**Kick-off: poultry house washing robot**

Between flocks, growers and contract washers have a few days to clean a house. The first soaking and rinsing takes a person hours under a heavy jet, in ammonia and dust. We want a towable robot that does this stage alone in an empty house. We will build 40 a year for farm dealers.

**The job**
- Houses up to 120 m long and 18 m wide, washed from end to end in one unattended pass.
- A water jet that reaches 10 m with at least 65 l/min, goes full circle round the house's length within 8 s, and leans 25° forward and back.
- Travel adjustable from 20 to 150 m/h.
- Washing goes on through a 4 minute loss of farm water.
- A G3/4 claw coupling near the jet for a hand lance.

**The site**
- 400 V three-phase, 16 A socket at the gate. Motors and controls are rated at no more than 2.7 kW together. Water comes by 1 inch hose.
- Wet, with disinfectant and splashing: IP55 for the electrics.
- One operator. No hand force above 300 N. A quad bike is available in the house.

**Moving it**
- It tows behind a car with a 50 mm ball (ISO 1103) or a tractor with a 30 mm drawbar pin.
- At most 1.6 m wide and 2.1 m high on the move, and 1,000 kg empty.
- It crosses 40 mm door sills, and stands safely on a 10 % ramp with water aboard.

**Safety**
- Emergency stop to PL d (ISO 13849-1), within reach at every part of the machine that moves under power.

**Our shop**
We are farm machinery fabricators. Forty a year doesn't justify press or injection tools, and our folding brake can't close deep box shapes. Two fitters assemble the machine, so parts must locate without long hand fitting.

The designer's answer:

**What the house asks for**

Water sets the loads. At 65 l/min a 6.4 mm orifice needs 5.7 bar (34 m/s). I choose a pump of 75 l/min at 9 bar. The jet then pushes back with about 50 N; I design for 53 N.

A 40 mm hose with 3.7 mm wall weighs 1.25 kg/m full, so 120 m weighs 150 kg. With an assumed friction of 0.5 it drags with 735 N, and the carriage adds about 160 N.

**1. The hose pulls the carriage home**

A self-propelled carriage would have to drag those 735 N. At about 80 kg it grips with only 400 N. A separate winch rope would need a second drum. So a reel unit stays at the gate, a quad pulls a light carriage to the far end, and a stiff PE hose both feeds it and draws it back.

**2. A drum for 137 m**

The core is 760 mm across, so the hose bends to a 400 mm centreline radius. Three and a half layers of 14 turns hold 137 m. A self-reversing spindle, chained 24:20 to the drum, moves the hose 40.8 mm a turn, just over its diameter. The 50 mm stub shafts leave 8 mm of wall round the G1 thread that feeds water through one of them.

**3. A drive that can let go**

The worst pull comes at the far end, on a nearly bare core: 895 N × 0.40 m = 360 N·m, plus 60 N·m for a drag brake that keeps the coil tight. That makes 420 N·m.

A worm gearmotor on the shaft would hold the drum but need a heavy clutch for paying out. I use a 300:1 worm gearmotor and a 200:800 V-belt. Its sprung idler is the clutch: a handle swings it off.

- Motor: 230 N·m × 4 = 920 N·m at the drum, before belt losses.
- Wet belt: 315 N slack and 5.6 times that tight give 1,450 N × 0.4 m = 580 N·m. The drive is rated 550.
- Speed: 1.17 rpm gives 175 m/h on the bare core.

**4. Three wheels, and brakes that follow the lift**

Three wheels stand firm on uneven ground. A 40 mm sill under the front wheel's estimated 4.9 kN pushes back with 3.4 kN, 277 mm below the drawbar pin: 950 N·m. That is 150 MPa in the 40 mm kingpin, and more at its fillet, so this pin is S355.

The inverter's 700 N·m limit can pull the reel unit with 1.75 kN, so its wheels must be braked. The carriage hangs on a hoop for towing. Lowering the hoop pushes two bars, which set the rear drum brakes through springs.

**5. A hand lever for the carriage**

Trailing the carriage on its 260 mm wheels would wear them on farm tracks. A powered lift would add another drive. A lever with a 212° swing, a 120 mm crank and a link raises the hoop, and a damper slows its fall. A funnel takes a mast up to 50 mm off centre on return.

**6. A head without a cable**

A trailing cable would have to be wound with the hose. Two 12 V, 22 Ah batteries drive the head, with radio control.

- Sweep: the jet's line passes through the axis, so the 20 N·m gearmotor meets mainly seal friction. At 60°/s a circle takes 6 s.
- Tilt: the jet also passes through the tilt pivot. The actuator gives 400 N × 45 mm = 18 N·m over 30° each way.
- The nozzle's short hose has 103 mm between its tails. Its tightest bend is estimated at 70 mm radius, against 60 allowed.

The carriage's tubes carry the water. At 10 bar the diagonal's 3 mm side wall, 47.8 mm between the middles of the top and bottom walls, sees 1 × 47.8² / 12 × 6 / 3² = 127 MPa.

**7. Water and skin**

A 400 l HDPE tank holds about 360 l above its outlet, which feeds the pump's 75 l/min for 4.8 minutes. Frames are galvanised S235; doors, bulkhead and hood are 304 sheet. The doors and the hood's sides are cross-broken, which stiffens their 1.5 mm sheet without added parts.

**Cables and hoses**

- The mains cable and the inverter's supply drop inside the near rail and run under the frame. The screen's cable loops past the door hinge.
- Suction hose lies in a wide bow that takes up the tank's play.
- A Bowden cable links belt handle and idler.

**Making forty a year**

- Frames: sawn tube and laser-cut plate, drilled and welded in jigs, then galvanised. Closed tubes need vents; threads and fits are masked.
- Panels: laser-cut and folded. One crease of each cross-broken panel is slit so the brake can fold the others, then welded.
- Drum shafts, sweep shaft and kingpin: turned. Guide block and rollers: acetal, cut from stock.
- Tank: rotomoulded, which suits one large hollow part at this volume. Its foot has play for moulding tolerance.
- Bought: wheels, hubs, bearings, belt, chain, spindle, pump, motors, valves, switchgear, radio parts and batteries.

**Assembly and service**

1. Fit rear hubs, fork and drawbar to the galvanised chassis.
2. Fit tank, bulkhead and pump.
3. Fit gearmotor and idler; bring in the drum with its pulley and bearings from the rear, the belt round its shaft; fit the guard.
4. Fit hose guide and chain; wind on and time the hose.
5. Fit lever, hoop, brake bars and rear wheels.
6. Fit control box and doors.
7. Build carriage and head, shim the sweep shaft into line, and dock.

Changing the endless belt means removing the belt guard, propping the drum and removing its sprocket and far bearing.

**Check against the brief**

- 120 m house: met for length, 137 m of hose; the unattended pass misses the shaded floor strips and the floor under the reel unit, both named below, and is otherwise to be tested.
- 10 m reach, and with it the 18 m width: to be tested.
- 65 l/min: met on paper; 5.7 bar at the orifice, and an estimated 1 bar each in the hose and in the head's narrow fittings, from 9.
- Full circle in 8 s: met, 6 s. The sweep reverses at the top, so at 150 m/h passes at the ridge lie up to 0.5 m apart. The carriage frame also shades narrow floor strips, the widest about 120 mm with the jet upright. A jet that leans while pointing down strikes the mast, battery wall or riser. Question to the buyer: may the lance rinse these strips?
- 25° lean: met, 30°.
- 20 to 150 m/h: top met, 175; the slow end, at 9 % motor speed, to be tested. So is battery life over its 6 h pass.
- 4 minutes without supply: met, 4.8 from a full tank.
- Lance coupling: met, on a valved branch beside the riser.
- Socket and 2.7 kW: met, 2.2 + 0.37 + 0.06 = 2.63 kW rated.
- 1 inch water hose: met for size, since the 32 mm supply hose leaves 3.3 mm of wall round a 1 inch bore. The coupling at its free end isn't in the model yet; which one do the buyer's farms use?
- IP55: to be tested; the electrical boxes are IP66. Pump, reel motor, screen, mains plug, filling valve, sensors, stop buttons and charging plug have no rating in the parts list yet, and must be ordered to IP55 or better.
- One operator, 300 N by hand: to be tested; estimated 245 N at the lever and 160 N at the belt handle.
- Hitches: met for the tractor, with a 40 mm eye on a reversible hitch; missed for the car, though the 50 mm ball coupler fits. On European roads a trailer above 750 kg needs running brakes, so the ball coupler must be an overrun type that works the rear drums; its cable past the steering has to be worked out.
- Width and height: met, 1.45 m and 1.83 m.
- 1,000 kg empty: met, about 800 kg.
- 40 mm sill: met on paper when towed, with an estimated 270 of 345 MPa at the kingpin's fillet, which is to be tested. Missed by the loose carriage: its runners ride over only 14 mm on the way out and 20 mm coming home, so the reel unit must stand inside the sill. There it covers floor that should be washed: the runners and shoes need ends that rise above 40 mm even when the shoes have worn by the 14 mm allowed, and their room at the docked hoop has to be worked out.
- 10 % ramp: to be tested with the carriage set down; full weight of 1,315 kg needs 1.3 kN, and the brakes should hold 2.4 with the lever in its parking hole. Missed with the carriage raised: the brakes are off, and an unhitched machine could roll away. A hand lever on the frame must set them in that position too. How the brake bars, which then hold the cams off, let this lever and the overrun coupler move them has to be worked out.
- PL d stop: to be tested as a chain; missed for reach at the hose guide, about 1.2 m behind the reel's button and so beyond an arm's length. The two posts beside the guide stand 0.97 m apart, so each needs a button. Where these sit, and how their cables pass lever, hoop and chain, has to be worked out. Buttons on reel and head cut both, by safety radio.
- Our shop: met for tools, as none of our parts is pressed or injection-moulded. Folding the doors' 200 mm flanges and the head chassis's 390 mm end walls is to be tried on the brake; the battery cover's second side is welded in. Assembly by two fitters is to be tested on the first machine; slots, shims and spacers take up the welded widths.

**Weak spots and trade-offs**

- The idler spring's hooks are its weak point, and a snapping hook could hit a fitter at the open door. At the coil's own 30 mm they would reach an estimated 0.8 of the wire's strength with the belt released. So the ends are coned down to hooks of 24 mm, whose wire bends on an arm of 10 mm instead of 13; with their tighter curve that leaves an estimated 0.65. The hazard stays open: a safety cord through the coil must catch a broken end.
- Cut edges on doors, bulkhead, hood, drum discs and brake bars need breaking by hand.
- The wound hose keeps about 115 l of water, which doesn't drain before frost. The reel needs a connection for blowing it out with air; its place has to be worked out.

**Six changes hold up release**

The model that follows lacks six changes called for above: the brakes' overrun coupler and hand lever, the stop buttons beside the hose guide, the runners' higher ends, the supply hose's coupling, the idler spring's cord and the air connection. All six must be in it before the first machine is sold.

design.py (build123d, millimetres) builds the pieces and their assembly, and ends with product, the parts list, where each made piece names the folder of its shop programs. Its other words: bodies: what moves as one, the first standing still; joins: how the copies of a body hold; joints: a tree, each at 0 in the pose drawn; stops: copies that meet at the end of a range; loops: pins that close a linkage; couples: gears, screws, belts and cables; followers: pushed along until they touch; springs: their two ends; cables: drawn only; order: each copy with the way it comes from, and how far; show: about six seconds of the product at work; along: threaded on before the wire is fixed; bends: pressed aside as the other moves; carries: the load of its use; yearly: how many are made in a year; spec: the ratings, loads, sizes and flows of such a product; drives: what moves each axis; tools: tool points with their payload; unit: two parts of one bought reducer or screw. Part 1 of 8:

FILE: design.py
"""Poultry house washing robot: a reel unit on three wheels that draws a spraying carriage home by its hose."""

import math
from collections import namedtuple
from functools import cache

from build123d import *

# x runs from the drawbar to the carriage and is 0 at the rear axle; the near side, with the screen, is -y.

# Stock
SKIN, WALL, SHEET, PLATE, THICK, HEAVY, SLAB = 1.52, 1.9, 3.04, 4.76, 6.35, 9.53, 12.7
BEND_R = {SKIN: 2, WALL: 2.5, SHEET: 3.5, PLATE: 6}
S25, S32, S38, S51, S76, S102 = 25.4, 31.75, 38.1, 50.8, 76.2, 101.6
SLIT, SLIT_LONG = 0.2, 120  # one crease of a cross-broken panel is slit, so that the brake can fold the others; it closes but for this, and is welded
VENT, VENT_IN = 10.5, 45  # galvanising vents and their distance from a tube's ends
CLEAR = {3: 3.4, 4: 4.5, 5: 5.5, 6: 6.6, 8: 9, 10: 11, 12: 13.5, 16: 17.5}
PITCH = {3: 0.5, 4: 0.7, 5: 0.8, 6: 1, 8: 1.25, 10: 1.5, 12: 1.75, 16: 2}
Via = namedtuple("Via", "x y")  # in an outline: a point that an arc passes through
Pipe = namedtuple("Pipe", "d pitch bore outer grip")  # ISO 228 thread, passage, body and length screwed in
G14, G38, G12 = Pipe(13.16, 1.337, 7, 20, 9), Pipe(16.66, 1.337, 11, 24, 10), Pipe(20.96, 1.814, 14, 28, 12)
G34, G1, G114 = Pipe(26.44, 1.814, 19, 34, 13), Pipe(33.25, 2.309, 25, 41, 14), Pipe(41.91, 2.309, 32, 50, 15)

# Chassis
WHEEL_R, TRACK = 220, 1252
FRAME_Y, RAIL_FRONT, RAIL_REAR = 489, -1333, 412
RAIL_Y, RAIL_INNER = FRAME_Y - S51 / 2, FRAME_Y - S51
RAIL_LOW = WHEEL_R + S51 / 2
RAIL_Z, DECK = RAIL_LOW + S102 / 2, RAIL_LOW + S102
CROSS_X = (-1265, -960)  # under the tank
AXLE_END, AXLE_WALL, STUB_SCREWS_Y = 493, 3.175, (320, 420)
DROP_X, DROP_Z = 267, 192  # the rear cross member hangs low, clear of the hose
KNEE_Z, NECK_TOP, NECK_LEAN, NECK_VEE, NECK_DEEP = 392, 605, 30, 54, 57.15
NECK_FRONT, NECK_Z = RAIL_FRONT - S38, NECK_TOP - S76 / 2
KINGPIN_X, STEERING_D, STEERING_BORE = -1550, 57.15, 46
DRUM_X, DRUM_Z = -277, 910
BEARING_HIGH, BEARING_HOLES = 57.2, 159  # UCP210
SEAT_Z = DRUM_Z - BEARING_HIGH
MAINS_CLAMP_Y = -322
POST_X, POST_TOP, POST_BOLTS_Z = -885, 1290, (265, 325)
LATCH_POST_X, LATCH_POST_Z = 65, (297, 765)
DOCK_Y, DOCK_DEEP, DOCK_TOP = 486, 45, 730
DOCK_FOOT_X, DOCK_HEAD_X = (189, 374), (328, 389)
LEVER_AXIS, SPINDLE_AXIS, BAR_AXIS = (352, 692), (332, 546), (343, 591)
EYE_BOLT, DOCK_DRAIN = (269, 392), (220, 324, 7)
RATING_AT, RATING_SCREWS = (-588, 283), (29, 23)
BOSS_D, BOSS_LONG, BOSS_BORE, BOSS_SCREW = 44.45, 25, 32, 6
HOOP_PIVOT = (390, 265)
HANGER_X, HANGER_FRONT, HANGER_TOP = NECK_FRONT + NECK_DEEP, -1452, 1328
SADDLE_FLAT, SADDLE_SLOPE, SADDLE_SIDE = 200, 37, 215
TANK_TOP = 1314

# Wheels and steering
TYRE_WIDE, TREAD_BLOCKS, RIM_R, WHEEL_BOLTS = 200, 40, 114, 100  # 18 x 8.50-8 on a 4 x 100 hub
RIM_DISC, HUB_FLANGE = 4, 16
SHANK, FRONT_SHANK, FRONT_SCREWS_Y = 44.45, 40, (60, 93)  # each shank has 4.8 or more of room in its raw tube, whose seam lies below, and two screws draw it against the top wall
RIM_BOSS, CONE_DEEP, WHEEL_BOLT_LONG = 4, 7, 24  # M12 x 1.5 wheel bolts in cone seats of 60 degrees
BRAKE_CAM, BRAKE_PIN, BRAKE_PLATE_Y = (62, WHEEL_R), (95, 147), 510
STEER, STEER_LOCK = 37, 68.5
FORK_TOP, FORK_ARM_Y, FORK_KNEE, FORK_HEEL, FORK_TOE = 520, -136, 52, 78, 45
# A sill of 50 under the front wheel's 4.9 kN bends the kingpin with 1100 N m: 175 MPa, and 310 in its fillet, of the 345 that S355 bears.
KINGPIN_D, KINGPIN_COLLAR, KINGPIN_FILLET, BUSH_FLANGE, BUSH_LONG = 40, S51, 2.5, 3, 29
KINGPIN_THREAD, EYE_BORE = (16, 30), 12.3
STEER_STOP_R, STEER_STOP_D = 70, 19.05
CLEVIS_WIDE, CLEVIS_FRONT = 156, -146
DRAWBAR_PIVOT, DRAWBAR_SLOPE, DRAWBAR_LONG, DRAWBAR_RAISED = (-124, 497), 32.6, 730, 125.5
DRAWBAR_WIDE, DRAWBAR_HIGH, HITCH_BOLTS = S38, S32, (615, 712)
HITCH_PLAY, HITCH_SLEEVE_D, HITCH_SLEEVE_HOLE = 0.25, 15.875, S25 * 41 / 64  # sleeves keep the bolts from crushing the tubes
SHANK_X, COUPLER_BOLTS, BALL_AT = (690, 835), (726, 812), 930  # the coupler takes an ISO 1103 ball of 50

# Drum and its drive
FLANGE_R, DRUM_WIDE, RIB_ANGLE, HUB_PLATE = 607, 610, 30, 160
CORE_D, HOSE_D, HOSE_TURNS, LAYER_STEP = 760, 40, 14, 35  # three and a half layers of 14 turns take 137 m of hose, and end in the middle
CORE_WINDOW, WINDOW_Z, WINDOW_ANGLE = (400, 46), 276, 124  # the hose leaves the core beside the near disc
HAND_HOLE, HAND_HOLE_R, HAND_HOLE_ANGLE = 160, 262, 75  # for the hose's coupling
SHAFT_D, SHAFT_INNER, NEAR_END, FAR_END = 50, 270, 505, 548
GOOSENECK_D, GOOSENECK_WALL, GOOSENECK_ANGLE = 42.4, 3.2, 23  # 1 1/4 inch pipe
BELT_Y, BIG_PULLEY, SMALL_PULLEY = 372, 800, 200  # section C, pitch diameters
BELT_WIDE, BELT_HIGH, BELT_PITCH_LINE, GROOVE_ANGLE, PULLEY_WIDE = 22, 14, 4.8, 38, 28
DRIVE_AXIS, GEARBOX_HOLES, OUTPUT_D = (-760, 412), 34, 25
MOTOR_SLOTS = (-25, 12)  # with the idler swung off, the gearmotor is slid to suit a belt from 23 short to 48 long
REDUCER = 300  # with the belt, 1.17 turns of the drum a minute: 175 m of hose an hour on the bare core
IDLER_PIVOT, IDLER_AXIS, IDLER_D, IDLER_WIDE = (-740, 770), (-735, 633), 224, 28  # it runs on the belt's back, and so is larger than the motor's pulley
IDLER_SWING, IDLER_TAKE_UP = 7, 6  # it gives the belt 21 of slack, and follows 18 of stretch between two settings of the motor
IDLER_ARM_Y, SPRING_ARM, CABLE_ARM, SPRING_ANCHOR = 389, 126, 120, (-835, 527)
# Winding in takes 385 N m for 130 m of full hose and the carriage, and 60 for the drag brake. The spring's 425 N keep 315 N in the slack span;
# on 194 degrees of wrap a wet V belt holds 5.6 times that, which is 575 N m. The inverter ends the torque at 700 N m.
SPRING_D, SPRING_WIRE, IDLER_STUD_THREAD = 30, 4, (10, 18)
DRAG_D, DRAG_Y, DRAG_LONG, DRAG_PEG_D = 130, -372, 64, 19.05  # the drum's drag brake
POST_D, POST_LONG, POST_EYE, POST_HOLE = 9.525, 22, 16.6, 5.5  # the springs' hooks hang in cross holes
PIVOT_LONG, PIVOT_SHIM, PIVOT_GAP = 12, 1.5, 0.25
BELT_GUARD_R, BELT_GUARD_DEEP, BELT_GUARD_OFF, BELT_GUARD_CORNERS = (366, 416.5), 55, 8, range(170, -41, -30)
BELT_GUARD_BOLTS = (-669, 948), (-660, 992), (40, 700), (40, 672)
SENSOR_LONG, SENSOR_GAP, PULSE_AT = 80, 4, (-540, 790)  # half of the sensors' range, set by their threads
UNION_CORE, UNION_THREAD = (31, 26), 18  # tap drill and depth for G1
RELEASE_GRIP, RELEASE_END = (111, 467), 659
RELEASE_PIVOT, RELEASE_SWING, RELEASE_PEG, RELEASE_INDEX = (105, 370), 60, (LATCH_POST_X, 428), (LATCH_POST_X, 464)  # 160 N at the grip, which stays 39 off the tyre
RELEASE_ARM, PEG_ARM, INDEX_STROKE = 27, 32, 8  # the cable's stroke is the idler's swing and its take-up
HOSE_R = CORE_D / 2 + HOSE_D / 2 + 3 * LAYER_STEP

CHAIN_Y, CHAIN_PITCH, DRUM_TEETH, SPINDLE_TEETH = 530, 12.7, 24, 20  # ISO 606 08B, 134 links
SPINDLE_D, SPINDLE_LEAD, JOURNAL, SPINDLE_FLOAT = 30, 34, S25, 4  # it is located at its sprocket, and floats at its other end
GUIDE_TRAVEL = HOSE_TURNS * SPINDLE_LEAD * DRUM_TEETH / SPINDLE_TEETH / 2  # 40.8 for each turn of the drum, and one layer from end to end
BAR_D, GUIDE_BAR_THREAD, GUARD_STUD_THREAD, FOLLOWER_THREAD = 19.05, (10, 24), (6, 14), (16, 33)
GUARD_Y, GUARD_STUDS, GUARD_GAP, GUARD_LAP = 545, ((290, 468), (335, 452)), 8, 30  # the rim clears the post and the guide bar's bolt
GUARD_RIM = [(105, 612), (280, 451), (345, 433), (378, 470), (383, 560), (360, 598), (105, 756)]  # open only where the chain goes on into the door
BLOCK_X, BLOCK_Z, BLOCK_BOLTS = (298, 374.2), (496, 617.3), ((310, 516), (360, 516))
# The hose has 134 of height between the rollers and 76 of width between flared cheeks: it follows the hoop's swing on a radius of 430 or more, and docks 18 off centre.
ROLLER_X, ROLLER_Z, ROLLER_GAP, ROLLER_D, ROLLER_PIN, ROLLER_BORE = 270, 424, 172, S38, 12.7, 13
CHEEK_HALF, CHEEK_FLARE, CHEEK_FLARE_Z = 17, 16, (350, 440, 490)

# Lift hoop, with heights along it from its pivot
HOOP_LEAN, HOOP_Y, HOOP_TOP_Y = 4.5, 510, 395
HOOP_LOW, HOOP_CROSS, HOOP_KNEE, HOOP_TOP = 64, 465, 555, 704
FOOT_LOW, FOOT_PIN, FOOT_BOLT, FOOT_TOP = -125, -110, 377, 420
HOOP_WALL, FOOT_BAR, FOOT_HOLE, HOOP_SPACER = 2.6, 28.575, 29.2, 7.94  # the foot has 4 of room in the raw tube, and is located by a cut plate and its screw
CLAW_HIGH, CLAW_SLOPE, CLAW_REACH, CLAW_BEND, CLAW_DROP, CLAW_R = 348, 10, 296, 29, 111, 76
CLAW_BRACE_HIGH, CLAW_BRACE_AT = 182, 250
LEVER_Y, LEVER_END, LEVER_ANGLE, LEVER_LONG, LEVER_BEND, LEVER_GRIP, PEG_R, PEG_D = 577, 597, 116, 296, 44, 114, 200, 19.05
LEVER_SWING, LEVER_PARK = 212, 195  # down to its peg; and to where the carriage's wheels stand on the floor
CRANK_R, CRANK_ANGLE, CRANK_Y, CRANK_NOSE = 120, 237, 385, (72, 15)  # the nose's reach beyond the pin, and its flank's offset
LUG, LUG_Y, LIFT_ROLLER, ROLLER_SCREW_LONG = (35, 595), 397, (18, 24, 3), 25  # the roller's diameter, and its flange
SLOT_FREE, HOOP_SAG = 40, 1.2  # the link's slot ahead of the pawl; the hoop waits so many degrees low, which is 12 at its bar
PAWL_PIVOT, PAWL_TAIL, PAWL_UNDERCUT, PAWL_RAMP, PAWL_SWING, PAWL_PEG_AT = (110, 48), (-62, -3, 8), 5, 35, 14, 65  # on the link
BUFFER_Y, BUFFER_BAR, BUFFER_LONG, BUFFER_SQUEEZE = 458, 19.05, 15, 1
CRANK_PIN_HOLE, LEVER_SOCKET, CRANK_END = 8, 25.5, 21
LOCK_D, LOCK_WIDE, LOCK_HUB, LOCK_DEEP, LOCK_Y, THRUST_WASHER = 74, 24, 20, 10, -427, (66, 3)  # the lever's lock
DAMPER_ANCHOR, DAMPER_HIGH, DAMPER_Y, DAMPER_TUBE, DAMPER_ROD, DAMPER_EYE = (DRUM_X + 25, 550), 240, 412, (28, 420), 10, (24, 10)
DAMPER_STROKE, DAMPER_RESERVE, DAMPER_CHAMBER = 200, 8, 190  # the hoop draws it 185
BRAKE_PIN_LONG, FOOT_PIN_LONG, FOOT_SHIM = 25, 40, 4  # the nuts seat on the shoulders, and leave the bars free
BRAKE_BITE, BRAKE_SLOT, BRAKE_SPRING = 24, 80, (30, 4, 205)  # the cam's turn until the shoes bite; the spring's diameter, wire, and post ahead of the pin
BRAKE_HOOK, BRAKE_CONE, BRAKE_HOOK_SEATS = (24, 20), 8, (1.6, 5)  # the spring's hooks, across and long; its coned ends; where the hooks bear, behind the axes of post and pin
JOURNAL_HALF, JAW_Y, JAW_PLAY, JAW_FLARES = 130, 20, 3, ((34, 10), (48, 26))  # the round middle of the hoop's bar, and the hooks that turn on it; reach and rise of their upper and lower lip
HOME_SENSOR_LONG, HOME_TAB_AT = 60, (68, -48)  # under the funnel
FUNNEL_SLOT, FUNNEL_X, FUNNEL_CATCH = S51 + 1.5, (40, 90, 160), 50  # it takes a mast that comes home 50 off centre
CARRIAGE_AXLE, CARRIAGE_LEAN, SMALL_WHEEL_R = (858, 385), 2, 130

# Carriage, in its own frame: the origin lies on its axle
RISER_LOW, HEAD_FLOOR, MAST_X, TIE_Z = 355, 1030, -364, 915
NOSE_X, NOSE_Z, DIAGONAL_PEG_AT, DIAGONAL_PEG_LONG = -428, -6, 172, 46
SKID_Z, SKID_HALF, RUNNER_Y = -69, 280, 260  # on runners and wheels it leans 13 degrees before it tips
SHOE_FLAT, SHOE_TIP, SHOE_BOLTS, SHOE_WEAR = (-580, -490), (-606, -110), (-545, -505), 14  # 14 may wear off before the runner touches
LEG_TOP, LEG_END, BRACE_Z = 605, (562, 25), 336
SMALL_TRACK, SMALL_WIDE, SMALL_HUB, AXLE_D = 1240, 85, (-37, 31), 20  # 3.00-4 wheels
CLAMP_BOLTS, HOOK_Z, HOLDER_CLAMPS, HOLDER_Z = 76, 625, (462, 535), (445, 660)
CATCH_PIVOT, CATCH_SWING, CATCH_Y, CATCH_RAMP = (MAST_X, 560), 22, 52.4, 55
CATCH_POSTS, CATCH_SPRING_D, CATCH_SPRING_WIRE = ((-16, -28), (12, -108)), 10, 1  # from the pivot; 18 N, five times what the catch weighs on its nose
CATCH_STUD_THREAD, AXLE_THREAD = (10, 18), (8, 20)
TRAY_Z, TRAY_HALF, BATTERY, LEAD_Y = 722, 100, (181, 76, 167), -106
BATTERY_PAD, PAD_SQUEEZE = 5, 1
SPLASH_WALL, COVER_HALF, COVER_TOP, COVER_GROMMET = 222, 80.5, 212, 24  # the wall's and the cover's height over the tray, and the leads' hole under the top
TEE_Z, RISER_VALVE_Z, SWEEP_Z, BRANCH_Y, BRANCH_VALVE_Z = 1083, 1235, 1332, -74, 1016

# Head, in the carriage's frame
HOOD_X, HOOD_HALF, HOOD_SHOULDER, HOOD_TOP, HOOD_RISE, HOOD_WAIST = (-775, -331), 145, 1328, 1422, 4, 1014
HOOD_SKIRT = [(-586, 775), (-586, 736), (-382, 736), (-382, 997)]
HEAD_FLOAT = 11  # the floor's holes: the head is shimmed and shifted until the sweep shaft turns freely in line with the riser's elbow
HOOD_SCREWS = [(s * y, z) for s in (-1, 1) for y, z in ((95, 1290), (13, 1411))]
HEAD_FRONT, HEAD_REAR, SWITCH_Z, WIRE_HOLDER = -773.5, -335, 1350, (42, 1255)
FRAME_X, FRAME_BACK, FRAME_TOP = (-738, -400), 50, 1380  # the drive frame's inner faces
SWEEP_HOLES, ACTUATOR_HOLES, BEARING_PITCH, SMALL_PITCH = 23, ((-14, 10), (14, 10), (-14, -48), (14, -48)), 90, 37
BOARD, BOARD_THICK, BOARD_HOLE, BOARD_HOLES, BOARD_AT = (120, 90), 1.6, 3.2, (55, 40), (-36, 12, 8)  # in its box
BOARD_BOX, BOARD_BOX_AT, BOARD_GLAND_Z, BOX_WALL, BOX_LID = (240, 180, 50), (-570, 1250), 17, 3, 20
BOARD_GLANDS = {"sweep": -61, "encoder": -36, "tilt": -11, "antenna": 14, "charger": 48, "minus": 68, "plus": 88}
BRIDGE_Y, HEAT_PAD = -22, (30, 16, 6)  # under each motor driver, squeezed by 1
FLOOR_GROMMET, FRAME_GROMMET, ANTENNA_AT, FUSE_AT = (-610, 112), (-534, 1066), (-470, 110), (-700, 112)
RECEIVER, RECEIVER_AT, RECEIVER_BOLTS, HEAD_STOP_AT = (120, 64, 40), (-660, -100), 67, (100, 1075)
BOARD_PLUGS = {"battery": 0, "charger": -22, "sweep": -25, "tilt": 25, "encoder": -25, "antenna": (35, 17)}  # along the board's edges
SWEEP_TUBE, SWEEP_BORE, SWEEP_SEAT, SWEEP_SHOULDER, SWEEP_END = 22.225, 10.2, 20, -336, -463
SLOT_X, SLOT_WIDE, DOG_X, DOG_LONG, DOG_SCREWS = (-325, -205), 8.1, -278, 26, 14
NOZZLE_X, BLOCK_HALF, BLOCK_LOW, BLOCK_TOP = -168, S38, 1310, 1368
TILT_Z, TILT_ARM, TILT_RANGE, ROD_Y, ROD_END, NOZZLE_TIP = 1245, 45, 30, -20, -100, 1133
SHELF_Z, NOZZLE_HEX, TAIL_HEX_HIGH = 1159, 24, 5  # the shelf and its tail stand low, so that the hose has the length to flex at full tilt
JET_D, JET_LONG = 6.4, 5  # the orifice
TILT_SPACER, TILT_PIVOT_LONG = 8.75, 12  # the pin stands 2 beyond the fork and 6.8 off the cheek; the dog's play moves it 1.1
BLOCK_SCREW_AT, BLOCK_THREAD = (-6, 1360), (6, 10)
SWIVEL_CORE, TAIL_CORE, SHAFT_SOCKET_D, CHEEK_THREAD = (24.5, 22), (15, 20), 22.5, (6, 12)
YOKE_X, YOKE_WALL = (-557.45, -513), PLATE

# Tank and pump
TANK_X, TANK_HALF, TANK_ROUND, TANK_ROOT, TANK_WALL = (-1287, -946), 612, 22, 8, 10
BULGE_X, BULGE_HALF, BULGE_Z, TANK_FOOT = -908, 480, (380, 1280), 28
LID_AT, LID_D, MOUTH_D, MOUTH_HIGH, MOUTH_BORE = (-1095, -459), 245, 200, 20, 180
PORT_LONG, PORT_HOLE, SUCTION_TAIL = 22, 36, 50
FOOT_PLAY, TANK_RAIL_Y, STRAP_SPACER, TANK_PAD = (3, 8), (80, 320), 10, (200, 15)  # the moulding has room for its tolerance of 1 %
DRAIN_AT, INLET_AT, SUPPLY_D, HOSE_CLIP_HIGH = (-992, 392), (-460, 495), 32, 110
SUCTION_AT, LEVEL_AT, SUCTION_BEND = (60, 422), (-385, 422), 160  # the suction hose lies in a bow of 560, which takes up the tank's play
PUMP_AT, PUMP_BOLTS, DISCHARGE_Z, PUMP_PORT = (-745, -522), (80, 20), 793, 90
SHELF_X, SHELF_Y, GUSSET_X, FROST_COCK = (-845, -305), -606, -706, (-336, -564, 301)
UNION_Y, EARTH_AT, LUG_BARREL_R = 570, (-600, -507), 3.5

# Doors, in the side view
DOOR_Y, DOOR_RISE, DOOR_DEEP, DOOR_SWING = 623, 18, 200, 122
DOOR_FRONT, DOOR_REAR, DOOR_LOW, DOOR_BROW, DOOR_TOP = -928, 51, 348, 1318, 1337
DOOR_ROOF_X, DOOR_SHOULDER, ROOF_ANGLE, SIDE_ANGLE = (-825, -259), 1048, 84, 70
ARCH = [(-249, DOOR_LOW), Via(-180, 441), (-88, 487), Via(-59, 492), (-30, 493)]
HINGE_AT, HINGE_Z, HINGE_SCREWS = (-935, -620), (434, 1246), (-916, -891)
LATCH_Z, CLIP_SCREWS, REST_Z = 787, [(-280, 1072), (-280, 1110)], 560
LATCH_ROSE, FLANGE_SCREW = 56, (-484, 739)
CHAIN_NOTCH, DOOR_REST_THREAD = (568, 765, 552), (6, 16)
BULKHEAD_X, BULKHEAD_Y, BULKHEAD_BOLTS, STOP_BUTTON_Y, REEL_ANTENNA_Y = POST_X - S32 / 2 - WALL, 604, (385, 830, 1240), -385, 400
BULKHEAD_RAILS, POST_SLEEVE_D, POST_SLEEVE_HOLE, DOOR_SENSOR_Z = (600, 1160), 12.7, 13, 600  # the rails back the tank's wall
POD_X, POD_RIDGE, POD_SLOPE, POD_FLAT = (-550, -305), (-465, 1446), 38, 26
SCREEN, SCREEN_CUTOUT = (200, 146), (190, 136)  # 7 inch
SHADE, SHADE_SWING, SHADE_SCREWS = (273, 104), 85, 146

# Switchgear
BOX_AT, BOX, RAIL_STUD, UPRIGHT_X = (-430, -481, 1135), (380, 300, 104), 12, -440
RAIL_ROWS, RAIL_BOLTS = (80, -46), 164
# The inverter has its own housing and fins, on the motor plate. The 30 W that are left warm the die-cast box by 14 K.
INVERTER_AT, INVERTER, INVERTER_HOLES, INVERTER_GLANDS = (-760, 820), (140, 190, 117), (58, 103), {"reel motor": (0, 82), "inverter data": (40, 62), "motor": (-40, 102)}
GLANDS = {  # across and above the box's floor
    "earth": (-150, 26), "stop button": (-118, 26), "filling valve": (-86, 26), "door sensor": (-54, 26), "near door sensor": (-22, 26), "drum sensor": (30, 26), "level sensor": (62, 26), "antenna": (94, 26),
    "pump": (-150, 58), "screen": (-118, 58), "mains": (-86, 58), "reel motor": (-54, 58), "home sensor": (30, 58), "pressure sensor": (62, 58), "inverter data": (94, 58),
}
SWITCHGEAR = {  # row, x, and width, height and depth on a 35 mm rail (EN 60715)
    "Breaker": (0, -122, 72, 82, 70), "Pump contactor": (0, -50, 45, 78, 86), "Reel contactor": (0, 10, 45, 78, 86), "Power supply": (0, 100, 40, 90, 100),
    "Terminal block": (1, -100, 116, 76, 90), "Safety relay": (1, -28, 22.5, 100, 102), "Controller": (1, 50, 126, 90, 88), "Radio modem": (1, 134, 36, 90, 62),
}


X, Y, Z = Vector(1, 0, 0), Vector(0, 1, 0), Vector(0, 0, 1)
ON_BASE = (Align.CENTER, Align.CENTER, Align.MIN)
Member = namedtuple("Member", "section length start end place")
Leg = namedtuple("Leg", "way length pipe end")  # a fitting's arm; end: "male", "female" or "tail"


def sin(degrees):
    return math.sin(math.radians(degrees))


def cos(degrees):
    return math.cos(math.radians(degrees))


def tan(degrees):
    return math.tan(math.radians(degrees))


def polar(radius, angle, about=(0, 0)):
    return about[0] + radius * cos(angle), about[1] + radius * sin(angle)


def bearing(a, b):
    return math.degrees(math.atan2(b[1] - a[1], b[0] - a[0]))


def crossing(a, ra, b, rb):
    """Where the circles about a and b meet, left of the line from a to b."""
    d = math.dist(a, b)
    return polar(ra, bearing(a, b) + math.degrees(math.acos((ra * ra + d * d - rb * rb) / (2 * ra * d))), a)


def stand(point, up=Z, x=None):
    """A place whose z axis points along up."""
    return Plane(point, x_dir=x, z_dir=up).location


def side(x, y, z):
    """A place seen from the near side: its x and y are the machine's x and z."""
    return stand((x, y, z), -Y, X)


def endwise(x, y, z):
    """A place seen from behind: its x and y are the machine's y and z."""
    return stand((x, y, z), X, Y)


def twin(place, flip="Y"):
    """The same piece on the other side of y = 0; flip is the piece's own axis of symmetry."""
    plane = Plane(place)
    origin, x, z = (Vector(v.X, -v.Y, v.Z) for v in (plane.origin, plane.x_dir, plane.z_dir))
    return stand(origin, -z if flip == "Z" else z, -x if flip == "X" else x)


def pair(place, flip="Y"):
    return [place, twin(place, flip)]


def spot(place, *point):
    return (place * Pos(*point)).position


def way(place, direction):
    return spot(place, direction) - place.position


def outline(points, plane=Plane.XY):
    """A face through corners (x, y), rounded corners (x, y, radius) and arcs (Via)."""
    runs = []
    for before, here, after in zip([points[-1], *points], points, [*points[1:], points[0]]):
        corner = Vector(here[:2])
        if len(here) == 3:
            a, b = (Vector(before[:2]) - corner).normalized(), (Vector(after[:2]) - corner).normalized()
            half, r = a.get_angle(b) / 2, here[2]
            runs.append([corner + a * (r / tan(half)), corner + (a + b).normalized() * (r / sin(half) - r), corner + b * (r / tan(half))])
        elif isinstance(here, Via):
            runs.append([Vector(before[:2]), corner, Vector(after[:2])])
        else:
            runs.append([corner])
    edges = []
    for run, following in zip(runs, [*runs[1:], runs[0]]):
        if len(run) == 3:
            edges.append(Edge.make_three_point_arc(*run))
        if (following[0] - run[-1]).length > 1e-4:
            edges.append(Edge.make_line(run[-1], following[0]))
    return Face(Wire(edges)).transform_shape(plane.reverse_transform)


def oblong(x0, x1, y0, y1, r=None):
    return [(x, y, r) if r else (x, y) for x, y in ((x0, y0), (x1, y0), (x1, y1), (x0, y1))]


def grid(x, y):
    return [(i * x, j * y) for i in (-1, 1) for j in (-1, 1)]


def sector(r0, r1, a0, a1):
    middle = (a0 + a1) / 2
    return [polar(r0, a0), polar(r1, a0), Via(*polar(r1, middle)), polar(r1, a1), polar(r0, a1), Via(*polar(r0, middle))]


def pad(points, z0, z1, plane=Plane.XY, mode=Mode.ADD):
    extrude(outline(points, plane.offset(z0)), amount=z1 - z0, dir=plane.z_dir, mode=mode)


def block(x0, x1, y0, y1, z0, z1, r=None, mode=Mode.ADD):
    pad(oblong(x0, x1, y0, y1, r), z0, z1, mode=mode)


def boss(d, length, point=(0, 0, 0), up=Z, mode=Mode.ADD):
    with Locations(stand(point, up)):
        Cylinder(d / 2, length, align=ON_BASE, mode=mode)


def hole(d, depth, point=(0, 0, 0), into=Z):
    boss(d, depth, point, into, Mode.SUBTRACT)


def hexagon(across_flats):
    return [polar(across_flats / 2 / cos(30), 60 * k) for k in range(6)]


def spin(profile, place=None, mode=Mode.ADD):
    """Revolves a profile of (radius, z) about the z axis of a place."""
    plane = Plane(place or Location())
    revolve(outline(profile, Plane(plane.origin, x_dir=plane.x_dir, z_dir=-plane.y_dir)), Axis(plane.origin, plane.z_dir), mode=mode)


def drilled(d, depth, point, into):
    """A blind hole that ends in the drill's point."""
    spin([(0, 0), (d / 2, 0), (d / 2, depth), (0, depth + 0.3 * d)], stand(point, into), Mode.SUBTRACT)


def tapped(d, depth, point, into, pitch=None):
    """A blind thread: the major diameter, then the tap drill and its point."""
    pitch = pitch or PITCH[d]
    r, deep = round(d - pitch, 1) / 2, depth + 3 * pitch
    spin([(0, 0), (d / 2, 0), (d / 2, depth), (r, depth), (r, deep), (0, deep + 0.6 * r)], stand(point, into), Mode.SUBTRACT)


def turned(profile):
    with BuildPart() as part:
        spin(profile)
    return part.part


def ring(inner, outer, z0, z1):
    return oblong(inner / 2, outer / 2, z0, z1)


def plate(points, t, holes=()):
    """A laser-cut piece about its middle plane; holes are (x, y, d)."""
    with BuildPart() as part:
        pad(points, -t / 2, t / 2)
        for x, y, d in holes:
            hole(d, t, (x, y, -t / 2))
    return part.part


def disc(d, t, bore):
    return turned(ring(bore, d, -t / 2, t / 2))


def setback(t, angle=90):
    """From the start of a bend to where its outer faces would meet."""
    return (BEND_R[t] + t) * tan(angle / 2)


def bend_axis(on, a, b, angle, t):
    a, b = on.from_local_coords(a), on.from_local_coords(b)
    return Axis(a + on.z_dir * (t + BEND_R[t] if angle > 0 else -BEND_R[t]), (b - a) * math.copysign(1, angle))


def beyond(on, a, b, angle, t):
    """The plane of the flat that follows a bend: x along the bend from a, y away from it."""
    start = Plane(on.from_local_coords(a), x_dir=on.from_local_coords(b) - on.from_local_coords(a), z_dir=on.z_dir)
    tips = [Vertex(p).rotate(bend_axis(on, a, b, angle, t), abs(angle)).center() for p in (start.origin, start.origin + start.z_dir)]
    return Plane(tips[0], x_dir=start.x_dir, z_dir=tips[1] - tips[0])


def flange(on, a, b, angle, t, flat):
    """Bends sheet that lies on a plane, to the right of the edge a-b, up by angle; flat is a length, or the corners from b round to a."""
    corners = [on.from_local_coords((*p, z)) for p, z in ((a, 0), (b, 0), (b, t), (a, t))]
    revolve(Face(Wire.make_polygon(corners)), bend_axis(on, a, b, angle, t), abs(angle))
    plane, width = beyond(on, a, b, angle, t), math.dist(a, b)
    pad([(0, 0), (width, 0), *(flat if isinstance(flat, list) else [(width, flat), (0, flat)])], 0, t, plane)
    return plane


def on_plane(plane, point):
    return tuple(plane.to_local_coords(Vector(point)))[:2]


def facets(half_x, half_y, rise):
    """The top, front, bottom and rear facet of a cross-broken panel, each with its z axis pointing into the sheet."""
    slopes = ((0, rise / half_y), (-rise / half_x, 0), (0, -rise / half_y), (rise / half_x, 0))
    return [Plane((0, 0, rise), x_dir=(1, 0, -sx), z_dir=(-sx, -sy, -1)) for sx, sy in slopes]


def on_facet(facet, point):
    """A point of the panel's outline, as seen square on, in the plane of a facet."""
    n, (x, y) = facet.z_dir, point
    flat = on_plane(facet, (x, y, facet.origin.Z - (n.X * x + n.Y * y) / n.Z))
    return Via(*flat) if isinstance(point, Via) else flat


def cross_broken(planes, runs):
    """A panel of four facets; each run is its outline from one crease to the next."""
    for facet, run in zip(planes, runs):
        pad([on_facet(facet, p) for p in ((0, 0), *run)], 0, SKIN, facet)
    pad([(0, 0), (2, -SLIT / 2), (SLIT_LONG, 0), (2, SLIT / 2)], -2 * SKIN, planes[0].origin.Z + 1, Plane(Rot(0, 0, bearing((0, 0), runs[0][0]))), Mode.SUBTRACT)


def box_section(w, h, wall):
    return {"type": "box", "w": w, "h": h, "wall": wall, "r": 1.5 * wall}


def tube_section(d, wall):
    return {"type": "tube", "d": d, "wall": wall}


def round_section(d):
    return {"type": "round", "d": d}


def bar_section(w, h):
    return {"type": "rect", "w": w, "h": h}


def section_face(section, plane):
    if "d" in section:
        inner = [Wire.make_circle(section["d"] / 2 - section["wall"], plane)] if "wall" in section else []
        return Face(Wire.make_circle(section["d"] / 2, plane), inner)
    w, h, r, wall = section["w"] / 2, section["h"] / 2, section.get("r"), section.get("wall")
    inner = [outline(oblong(wall - w, w - wall, wall - h, h - wall, r - wall), plane).outer_wire()] if wall else []
    return Face(outline(oblong(-w, w, -h, h, r), plane).outer_wire(), inner)


def member(section, a, b, across=Y, cut_a=None, cut_b=None):
    """A length of stock from a to b with its width along across; a cut is the normal of that end, square if left out."""
    a, b = Vector(a), Vector(b)
    plane = Plane(a, x_dir=b - a, z_dir=(b - a).cross(Vector(across)))
    cuts = []
    for normal in (cut_a, cut_b):
        n = plane.to_local_coords(a + Vector(normal)) if normal is not None else X
        cuts.append({"mitre": round(math.degrees(math.atan(-n.Y / n.X)), 2) + 0, "bevel": round(math.degrees(math.atan(-n.Z / n.X)), 2) + 0})
    return Member(section, (b - a).length, *cuts, plane.location)


def mitre(a, b, c):
    """The normal of the cut that two members share at the corner b."""
    return (Vector(b) - Vector(a)).normalized() + (Vector(c) - Vector(b)).normalized()


def meets(a, b, point, normal):
    """Where the line through a and b passes a plane."""
    a, b, normal = Vector(a), Vector(b), Vector(normal)
    return a + (b - a) * ((Vector(point) - a).dot(normal) / (b - a).dot(normal))


def sawn(m, through=(), vents=None, ports=()):
    """A member along x. through: (x, offset, d, "Y" or "Z") holes; vents: the side that has them; ports: (x, d, side) holes in one wall."""
    half = {"Y": m.section.get("w", m.section.get("d")) / 2, "Z": m.section.get("h", m.section.get("d")) / 2}
    stations = (VENT_IN, m.length - VENT_IN) if m.length > 4 * VENT_IN else (m.length / 2,)
    with BuildPart() as part:
        extrude(section_face(m.section, Plane.YZ.offset(-S102)), amount=m.length + 2 * S102, dir=X)
        for x, cut, keep in ((0, m.start, Keep.TOP), (m.length, m.end, Keep.BOTTOM)):
            split(bisect_by=Plane((x, 0, 0), z_dir=(1, -tan(cut["mitre"]), -tan(cut["bevel"]))), keep=keep)
        for x, offset, d, axis in through:
            hole(d, 2 * half[axis], (x, -half["Y"], offset) if axis == "Y" else (x, offset, -half["Z"]), Y if axis == "Y" else Z)
        for x, d, face in [*ports, *((x, VENT, vents) for x in stations if vents is not None)]:
            hole(d, m.section["wall"] + (0.5 if "w" in m.section else 2), X * x + face * half["Y" if face.Y else "Z"], -face)
    return part.part


def stations(moves):
    """The cross-section's plane before each move of a bender, and after the last."""
    planes = [Plane.YZ]
    for move, amount, *radius in moves:
        plane = planes[-1]
        if move == "FEED":
            planes.append(plane.offset(amount))
        elif move == "TURN":
            planes.append(Plane(plane.origin, x_dir=plane.x_dir * cos(amount) + plane.y_dir * sin(amount), z_dir=plane.z_dir))
        else:
            toward = plane.x_dir * cos(amount) - plane.z_dir * sin(amount)
            planes.append(Plane(plane.origin + (plane.x_dir - toward) * radius[0], x_dir=toward, z_dir=plane.z_dir * cos(amount) + plane.x_dir * sin(amount)))
    return planes


def bent(section, moves):
    """Stock that starts along +x and bends toward +y, by the moves ("FEED", length), ("TURN", angle) and ("BEND", angle, radius)."""
    with BuildPart() as part:
        for (move, amount, *radius), plane in zip(moves, stations(moves)):
            if move == "FEED":
                extrude(section_face(section, plane), amount=amount, dir=plane.z_dir)
            elif move == "BEND":
                revolve(section_face(section, plane), Axis(plane.origin + plane.x_dir * radius[0], plane.y_dir), amount)
    return part.part


def hose_tail(pipe, end):
    """A tail with the ferrule that is crimped over its hose."""
    neck, ferrule, crimp = pipe.d / 2 + 1, 0.8 * pipe.bore + 2.5, 16 if pipe == G38 else 24
    return [(0, 0), (neck, 0), (neck, end - crimp - 1), (ferrule, end - crimp), (ferrule, end), (0, end)]


def fitting_body(legs):
    """A pipe fitting's arms from its centre, still solid, with their hexagons, male threads and tails."""
    for leg in legs:
        p, end, at = leg.pipe, leg.length, stand((0, 0, 0), leg.way)
        if leg.end == "female":
            boss(p.outer - 2, end, up=leg.way)
            pad(hexagon(p.outer), end - 10, end, Plane(at))
        elif leg.end == "male":
            spin([(0, 0), (p.d / 2 + 1, 0), (p.d / 2 + 1, end - p.grip - 2), (p.d / 2, end - p.grip - 2), (p.d / 2, end), (0, end)], at)
        else:
            spin(hose_tail(p, end), at)


def fitting_bores(legs):
    for leg in legs:
        hole(leg.pipe.bore, leg.length, into=leg.way)
        if leg.end == "female":
            hole(leg.pipe.d, leg.pipe.grip + 3, leg.way * leg.length, -leg.way)


def fitting(legs, nut=None):
    """An elbow, tee or straight fitting; nut: the hexagon (across flats, length) at a straight one's centre."""
    size = max(leg.pipe for leg in legs)
    with BuildPart() as part:
        fitting_body(legs)
        if nut:
            pad(hexagon(nut[0]), -nut[1] / 2, nut[1] / 2)
        elif legs[0].way != -legs[-1].way:
            Sphere(size.outer / 2 + 0.5, rotation=(20, 35, 0))
        fitting_bores(legs)
        if legs[0].way != -legs[-1].way:
            Sphere(size.bore / 2 + 0.5, rotation=(20, 35, 0), mode=Mode.SUBTRACT)
    return part.part


def with_union(piece, leg, start):
    """A fitting whose arm has a union nut: the arm's end is screwed home alone, and the rest is joined to it without turning."""
    with BuildPart() as part:
        add(piece)
        pad(hexagon(leg.pipe.outer + 2), start, start + 14, Plane(stand((0, 0, 0), leg.way)))
        hole(leg.pipe.bore, 14, leg.way * start, leg.way)
    return part.part


def thread(d, a, b, male=False, pitch=None):
    return {"male": male, "d": d, "pitch": pitch or PITCH[d], "from": list(Vector(a)), "to": list(Vector(b))}


def fitting_threads(legs):
    return [thread(g.pipe.d, g.way * g.length, g.way * (g.length - g.pipe.grip - (2 if g.end == "male" else 3)), g.end == "male", g.pipe.pitch) for g in legs if g.end != "tail"]


HEXAGON = {4: (7, 2.8, 3.2), 5: (8, 3.5, 4.7), 6: (10, 4, 5.2), 8: (13, 5.3, 6.8), 10: (16, 6.4, 8.4), 12: (18, 7.5, 10.8), 16: (24, 10, 14.8)}  # flats, head, nut
CAP_HEAD = {3: (5.5, 2.5), 4: (7, 3), 5: (8.5, 4), 6: (10, 5), 8: (13, 6), 10: (16, 8), 16: (24, 14)}  # diameter, key
BUTTON_HEAD = {4: (7.6, 2.2, 2.5), 5: (9.5, 2.75, 3), 6: (10.5, 3.3, 4), 8: (14, 4.4, 5), 10: (17.5, 5.5, 6)}  # diameter, height, key
SHOULDER = {8: (13, 5.5, 6, 11), 10: (16, 7, 8, 13), 12: (18, 9, 10, 16)}  # diameter and height of the head, size and length of the thread
WASHER = {6: (6.4, 12, 1.6), 8: (8.4, 16, 1.6), 10: (10.5, 20, 2), 12: (13, 24, 2.5), 16: (17, 30, 3)}


@cache
def standard(name):
    """A screw, nut or washer by its standard and size."""
    kind, size = name.split()
    d, length = (*map(int, size[1:].split("x")), 0)[:2]
    with BuildPart() as part:
        if length:
            spin([(0, 0), (d / 2, 0), (d / 2, d / 12 - length), (d / 2 - d / 12, -length), (0, -length)])
        if kind in ("ISO4017", "ISO4014"):
            pad(hexagon(HEXAGON[d][0]), 0, HEXAGON[d][1])
        elif kind == "ISO4762":
            boss(CAP_HEAD[d][0], d)
            pad(hexagon(CAP_HEAD[d][1]), 0.45 * d, d, mode=Mode.SUBTRACT)
        elif kind == "ISO7380":
            across, high, key = BUTTON_HEAD[d]
            spin([(0, 0), (across / 2, 0), (across / 2, 0.15 * high), Via(0.38 * across, 0.68 * high), (0.22 * across, high), (0, high)])
            pad(hexagon(key), 0.3 * high, high, mode=Mode.SUBTRACT)
        elif kind == "ISO4026":
            pad(hexagon(d / 2), -0.39 * d, 0, mode=Mode.SUBTRACT)
        elif kind in ("ISO4032", "ISO4035", "ISO10511"):
            flats, high, collar = HEXAGON[d][0], d / 2 if kind == "ISO4035" else HEXAGON[d][2], max(0.3 * d, 1.8)
            pad(hexagon(flats), 0, high)
            if kind == "ISO10511":
                spin([(0, high), (0.47 * flats, high), (0.4 * flats, high + collar), (0, high + collar)])
            hole(d, 2 * high)
        else:
            spin(ring(*WASHER[d][:2], 0, WASHER[d][2]))
    return part.part


def shoulder_screw(d, length):
    """With its head on z = 0 and the shoulder toward -z."""
    across, high, size, threaded = SHOULDER[d]
    with BuildPart() as part:
        spin([(0, high), (across / 2, high), (across / 2, 0), (d / 2 - 0.02, 0), (d / 2 - 0.02, -length), (size / 2, -length), (size / 2, -length - threaded), (0, -length - threaded)])
        pad(hexagon(d / 2), 0.4 * high, high, mode=Mode.SUBTRACT)
    return part.part


def behind(places, grip):
    """The places of the nuts on bolts that pass through grip."""
    return [at * Pos(0, 0, -grip) * Rot(180, 0, 0) for at in places]


SQUARE_25, SQUARE_32, SQUARE_38, SQUARE_51 = box_section(S25, S25, 2), box_section(S32, S32, 2.5), box_section(S38, S38, 3), box_section(S51, S51, 3)


# ---------------------------------------------------------------- chassis
RAIL = {**box_section(S51, S102, THICK), "r": 8}
POST_Y = FRAME_Y - S38 / 2
KNEE = Vector(RAIL_FRONT - S38 / 2, -POST_Y, KNEE_Z)
NECK_UP, NECK_IN = Vector(0, sin(NECK_LEAN), cos(NECK_LEAN)), Vector(0, cos(NECK_LEAN), -sin(NECK_LEAN))
NECK_END = meets((HANGER_X - NECK_DEEP / 2, 0, NECK_Z), (HANGER_X - NECK_DEEP / 2, -1, NECK_Z), KNEE + NECK_IN * (S38 / 2), NECK_IN)
BEAM_ROOT = Vector(KINGPIN_X - 2, -S76 / 2, NECK_Z)
SIDE_RAIL = member(RAIL, (RAIL_FRONT, -RAIL_Y, RAIL_Z), (RAIL_REAR, -RAIL_Y, RAIL_Z))
CROSS_MEMBER = member(RAIL, (0, -RAIL_INNER, RAIL_Z), (0, RAIL_INNER, RAIL_Z), -X)
AXLE_SIDE = S51 + 2 * AXLE_WALL
AXLE_TUBE = member(box_section(AXLE_SIDE, AXLE_SIDE, AXLE_WALL), *((0, s * AXLE_END, RAIL_LOW - AXLE_SIDE / 2) for s in (-1, 1)), -X)
DROPPER = member(SQUARE_38, (DROP_X, -RAIL_Y, DROP_Z - S38 / 2), (DROP_X, -RAIL_Y, RAIL_LOW))
REAR_MEMBER = member(SQUARE_38, (DROP_X, S38 / 2 - RAIL_Y, DROP_Z), (DROP_X, RAIL_Y - S38 / 2, DROP_Z), -X)
NECK_SECTION = box_section(S38, S38, PLATE)
CORNER_POST = member(NECK_SECTION, (KNEE.X, KNEE.Y, RAIL_LOW), KNEE, X, cut_b=Z + NECK_UP)
NECK_LEG = member(NECK_SECTION, KNEE, meets(KNEE, KNEE + NECK_UP, Z * NECK_TOP, Z), X, Z + NECK_UP, Z)

NECK_TUBE = member(box_section(NECK_DEEP, S76, 3), NECK_END, (NECK_END.X, -NECK_END.Y, NECK_Z), -X, NECK_IN, (0, NECK_IN.Y, -NECK_IN.Z))
NECK_BEAM = member(box_section(S51, S76, 4), BEAM_ROOT, meets(BEAM_ROOT, BEAM_ROOT + Vector(cos(NECK_VEE), -sin(NECK_VEE), 0), X * NECK_FRONT, X), (sin(NECK_VEE), cos(NECK_VEE), 0), Y, X)
NECK_NOSE = member(box_section(S76, S76, 4), (KINGPIN_X, 0, NECK_TOP - S76 + PLATE), (KINGPIN_X, 0, NECK_TOP - PLATE))
DRUM_STAND = member(RAIL, (DRUM_X, -RAIL_Y, DECK), (DRUM_X, -RAIL_Y, SEAT_Z - SLAB))
LATCH_POST = member(bar_section(S25, S25), *((LATCH_POST_X, -FRAME_Y - S25 / 2, z) for z in LATCH_POST_Z))
HANGER_POST = member(box_section(S76, S25, 3), (HANGER_X + S25 / 2, 0, NECK_TOP - S76), (HANGER_X + S25 / 2, 0, TANK_TOP - HEAVY))
SADDLE_FOOT = (SADDLE_FLAT / 2 + SADDLE_SIDE * cos(SADDLE_SLOPE), -SADDLE_SIDE * sin(SADDLE_SLOPE))
TIE_DROP = -SADDLE_FOOT[1] - 4
TIE_HALF = SADDLE_FLAT / 2 + (TIE_DROP - SHEET / cos(SADDLE_SLOPE)) / tan(SADDLE_SLOPE)
HANGER_TIE = member(bar_section(THICK, S25), *((HANGER_FRONT + 20, s * TIE_HALF, HANGER_TOP - TIE_DROP) for s in (-1, 1)), Z, *((0, s * sin(SADDLE_SLOPE), cos(SADDLE_SLOPE)) for s in (-1, 1)))


def make_side_rail():
    holes = [(HOOP_PIVOT[0] - RAIL_FRONT, HOOP_PIVOT[1] - RAIL_Z, 12.2, "Y"), *((POST_X - RAIL_FRONT, z - RAIL_Z, CLEAR[8], "Y") for z in POST_BOLTS_Z)]
    with BuildPart() as part:
        add(sawn(SIDE_RAIL, holes, ports=[(VENT_IN, VENT, -Z)]))
        for x, z in grid(*RATING_SCREWS):
            hole(4, THICK, (RATING_AT[0] + x - RAIL_FRONT, -S51 / 2, RATING_AT[1] + z - RAIL_Z), Y)
    return part.part


def make_cross_member():
    return sawn(CROSS_MEMBER, vents=-Z, ports=[(RAIL_INNER + MAINS_CLAMP_Y, 6, Y)])


def make_axle_tube():
    return sawn(AXLE_TUBE, ports=[(AXLE_END + s * y, CLEAR[12], Z) for s in (-1, 1) for y in STUB_SCREWS_Y])


def make_dropper():
    return sawn(DROPPER, [(DROPPER.length - 14, 0, VENT, "Y")])


def make_rear_member():
    return sawn(REAR_MEMBER, vents=-Z)


def make_corner_post():
    return sawn(CORNER_POST)


def make_neck_leg():
    return sawn(NECK_LEG)


def make_neck_tube():
    return sawn(NECK_TUBE, vents=-Z)


def make_neck_beam():
    return sawn(NECK_BEAM, vents=-Z)


def make_neck_nose():
    return sawn(NECK_NOSE, vents=-Z)


def make_nose_plate():
    return plate(oblong(-S76 / 2, S76 / 2, -S76 / 2, S76 / 2, 6), PLATE, [(0, 0, STEERING_D + 0.4)])


def sleeve(d, bore, length):
    return [(bore / 2, 0.5), (bore / 2 + 0.5, 0), (d / 2, 0), (d / 2, length), (bore / 2 + 0.5, length), (bore / 2, length - 0.5)]


STEERING_SLEEVE, DOCK_BOSS = sleeve(STEERING_D, STEERING_BORE, S76 + 2), sleeve(BOSS_D, BOSS_BORE, BOSS_LONG)


def make_steering_sleeve():
    return turned(STEERING_SLEEVE)


def make_drum_stand():
    return sawn(DRUM_STAND, vents=Z)


def make_bearing_seat():
    return plate(oblong(-110, 110, -35, 35, 8), SLAB, [(s * BEARING_HOLES / 2, 0, CLEAR[16]) for s in (-1, 1)])


def make_latch_post():
    return sawn(LATCH_POST, [(RELEASE_INDEX[1] - LATCH_POST_Z[0], 0, 12, "Y")])


DOCK_FRONT = (DOCK_FOOT_X[0], DECK), (DOCK_HEAD_X[0], DOCK_TOP)
DOCK_RAKE = bearing(*DOCK_FRONT)


def make_dock_post():
    """The near post, about the lever's axis, with its outer face on z = 0 and its flanges toward -z."""
    web = Plane((-LEVER_AXIS[0], -LEVER_AXIS[1], -PLATE))
    top, inset = DOCK_TOP - setback(PLATE), setback(PLATE) / sin(DOCK_RAKE)
    toe = (DOCK_FOOT_X[0] + inset, DECK)
    brow = (toe[0] + (top - DECK) / tan(DOCK_RAKE), top)
    with BuildPart() as part:
        pad([toe, brow, (DOCK_HEAD_X[1], top), (DOCK_HEAD_X[1], SPINDLE_AXIS[1]), (DOCK_FOOT_X[1], DECK)], 0, PLATE, web)
        flange(web, polar(1, DOCK_RAKE, toe), polar(-6, DOCK_RAKE, brow), -90, PLATE, DOCK_DEEP - setback(PLATE))
        flange(web, (brow[0] + 6, top), (DOCK_HEAD_X[1], top), -90, PLATE, DOCK_DEEP - setback(PLATE))
        for centre, d in ((LEVER_AXIS, BOSS_BORE + 1), (SPINDLE_AXIS, BOSS_BORE + 1), (BAR_AXIS, CLEAR[10]), (EYE_BOLT, CLEAR[10])):
            hole(d, PLATE, web.from_local_coords(centre))
        pad(oblong(*DOCK_DRAIN[:2], DECK - 10, DECK + DOCK_DRAIN[2], 3), 0, PLATE, web, Mode.SUBTRACT)
    return part.part


def make_far_dock_post():
    with BuildPart() as part:
        add(mirror(make_dock_post(), Plane.XY, mode=Mode.PRIVATE))
    return part.part


def make_dock_boss():
    """Each pair is welded on a mandrel that runs through both posts."""
    with BuildPart() as part:
        spin(DOCK_BOSS)
        hole(BOSS_SCREW, BOSS_D, Z * (BOSS_LONG / 2), X)
    return part.part


def make_hanger_post():
    return sawn(HANGER_POST, ports=[(HANGER_POST.length - 150, VENT, -Z)])


TANK_RAIL = member(box_section(S76, S25, 3), *((HANGER_X + S25 / 2, y, NECK_Z) for y in TANK_RAIL_Y), Z)


def make_tank_rail():
    """Backs the tank's front wall where the water presses hardest."""
    return sawn(TANK_RAIL)


def make_hanger_cap():
    return plate(oblong(-S25 / 2, S25 / 2, -S76 / 2, S76 / 2, 4), HEAVY, [(0, 0, 8)])


def make_hanger_back():
    half, low = SADDLE_FLAT / 2 - 1, SADDLE_FOOT[1] + 10
    foot = half - low / tan(SADDLE_SLOPE)
    return plate([(-foot, low), (-70, low), (-S76 / 2, low - 220), (S76 / 2, low - 220), (70, low), (foot, low), (half, 0), (-half, 0)], SHEET)


def make_hanger_saddle():
    """Its ridge lies on z = 0, from the ears at x = 0 back to the post."""
    long, half = HANGER_X - HANGER_FRONT, SADDLE_FLAT / 2 - setback(SHEET, SADDLE_SLOPE)
    front, reach = setback(SHEET), SADDLE_SIDE
    with BuildPart() as part:
        block(front, long, -half, half, 0, SHEET)
        near = flange(Plane.XY, (long, -half), (front, -half), -SADDLE_SLOPE, SHEET, reach)
        far = flange(Plane.XY, (front, half), (long, half), -SADDLE_SLOPE, SHEET, reach)
        flange(near, (long - front, reach), (long - front, 4), 90, SHEET, [(reach - 8, 72, 6), (22, 82, 6)])
        flange(far, (0, 4), (0, reach), 90, SHEET, [(reach - 26, 82, 6), (4, 72, 6)])
    return part.part


def make_hanger_tie():
    return sawn(HANGER_TIE)


def make_lashing_ring():
    with BuildPart() as part:
        block(-22, 22, -10, 10, 0, 14, 3)
        with Locations((0, -22, 7)):
            Torus(26, 4)
    return part.part


def make_eye_bolt():
    with BuildPart() as part:
        spin([(0, -19), (5, -19), (5, 0), (12.5, 0), (10, 8), (0, 8)])
        with Locations(stand(Z * 23, X)):
            Torus(17.5, 5)
    return part.part


def make_rating_plate():
    return plate(oblong(-34, 34, -28, 28, 3), 0.8, [(*p, CLEAR[4]) for p in grid(*RATING_SCREWS)])


# ---------------------------------------------------------------- wheels and steering


def make_tyre():
    """About z: five rows of chevron blocks."""
    half, deep, groove = TYRE_WIDE / 2, 9, 10
    crown = lambda z: WHEEL_R - 13 * (z / 84) ** 2
    tread = [(crown(z) - dip, z) for z0, z1 in ((58, 51), (20, 13)) for z, dip in ((z0, 0), (z0, deep - 1), (z1, deep - 1), (z1, 0))]
    wall = [(RIM_R - 13, half - 16), (RIM_R, half - 16), (RIM_R + 2, half - 10), Via(155, half), (190, half - 7), (crown(84) - 3, half - 8), (crown(84), 84), *tread]
    zigzag = [(s * z, swing) for s, order in ((-1, 1), (1, -1)) for z, swing in ((half + 1, 7), (54.5, -6), (16.5, 0))[::order]]
    with BuildPart() as part:
        spin([*wall, *(Via(p.x, -p.y) if isinstance(p, Via) else (p[0], -p[1]) for p in wall[::-1])])
        slot = loft([outline(oblong(crown(z) - deep, WHEEL_R + 5, swing - groove / 2, swing + groove / 2), Plane.XY.offset(z)) for z, swing in zigzag], ruled=True, mode=Mode.PRIVATE)
        add([slot.rotate(Axis.Z, (k + 0.5) * 360 / TREAD_BLOCKS) for k in range(TREAD_BLOCKS)], mode=Mode.SUBTRACT, clean=False)
    return part.part


WHEEL_CONE = [(6.5, -CONE_DEEP), (6.5 + CONE_DEEP * tan(30), 0)]


def make_wheel_bolt_with_thread_lock():
    with BuildPart() as part:
        spin([(0, -WHEEL_BOLT_LONG), (5, -WHEEL_BOLT_LONG), (6, 1 - WHEEL_BOLT_LONG), (6, -CONE_DEEP), *WHEEL_CONE, (WHEEL_CONE[1][0], 1.5), (0, 1.5)])
        pad(hexagon(17), 1.5, 11)
    return part.part
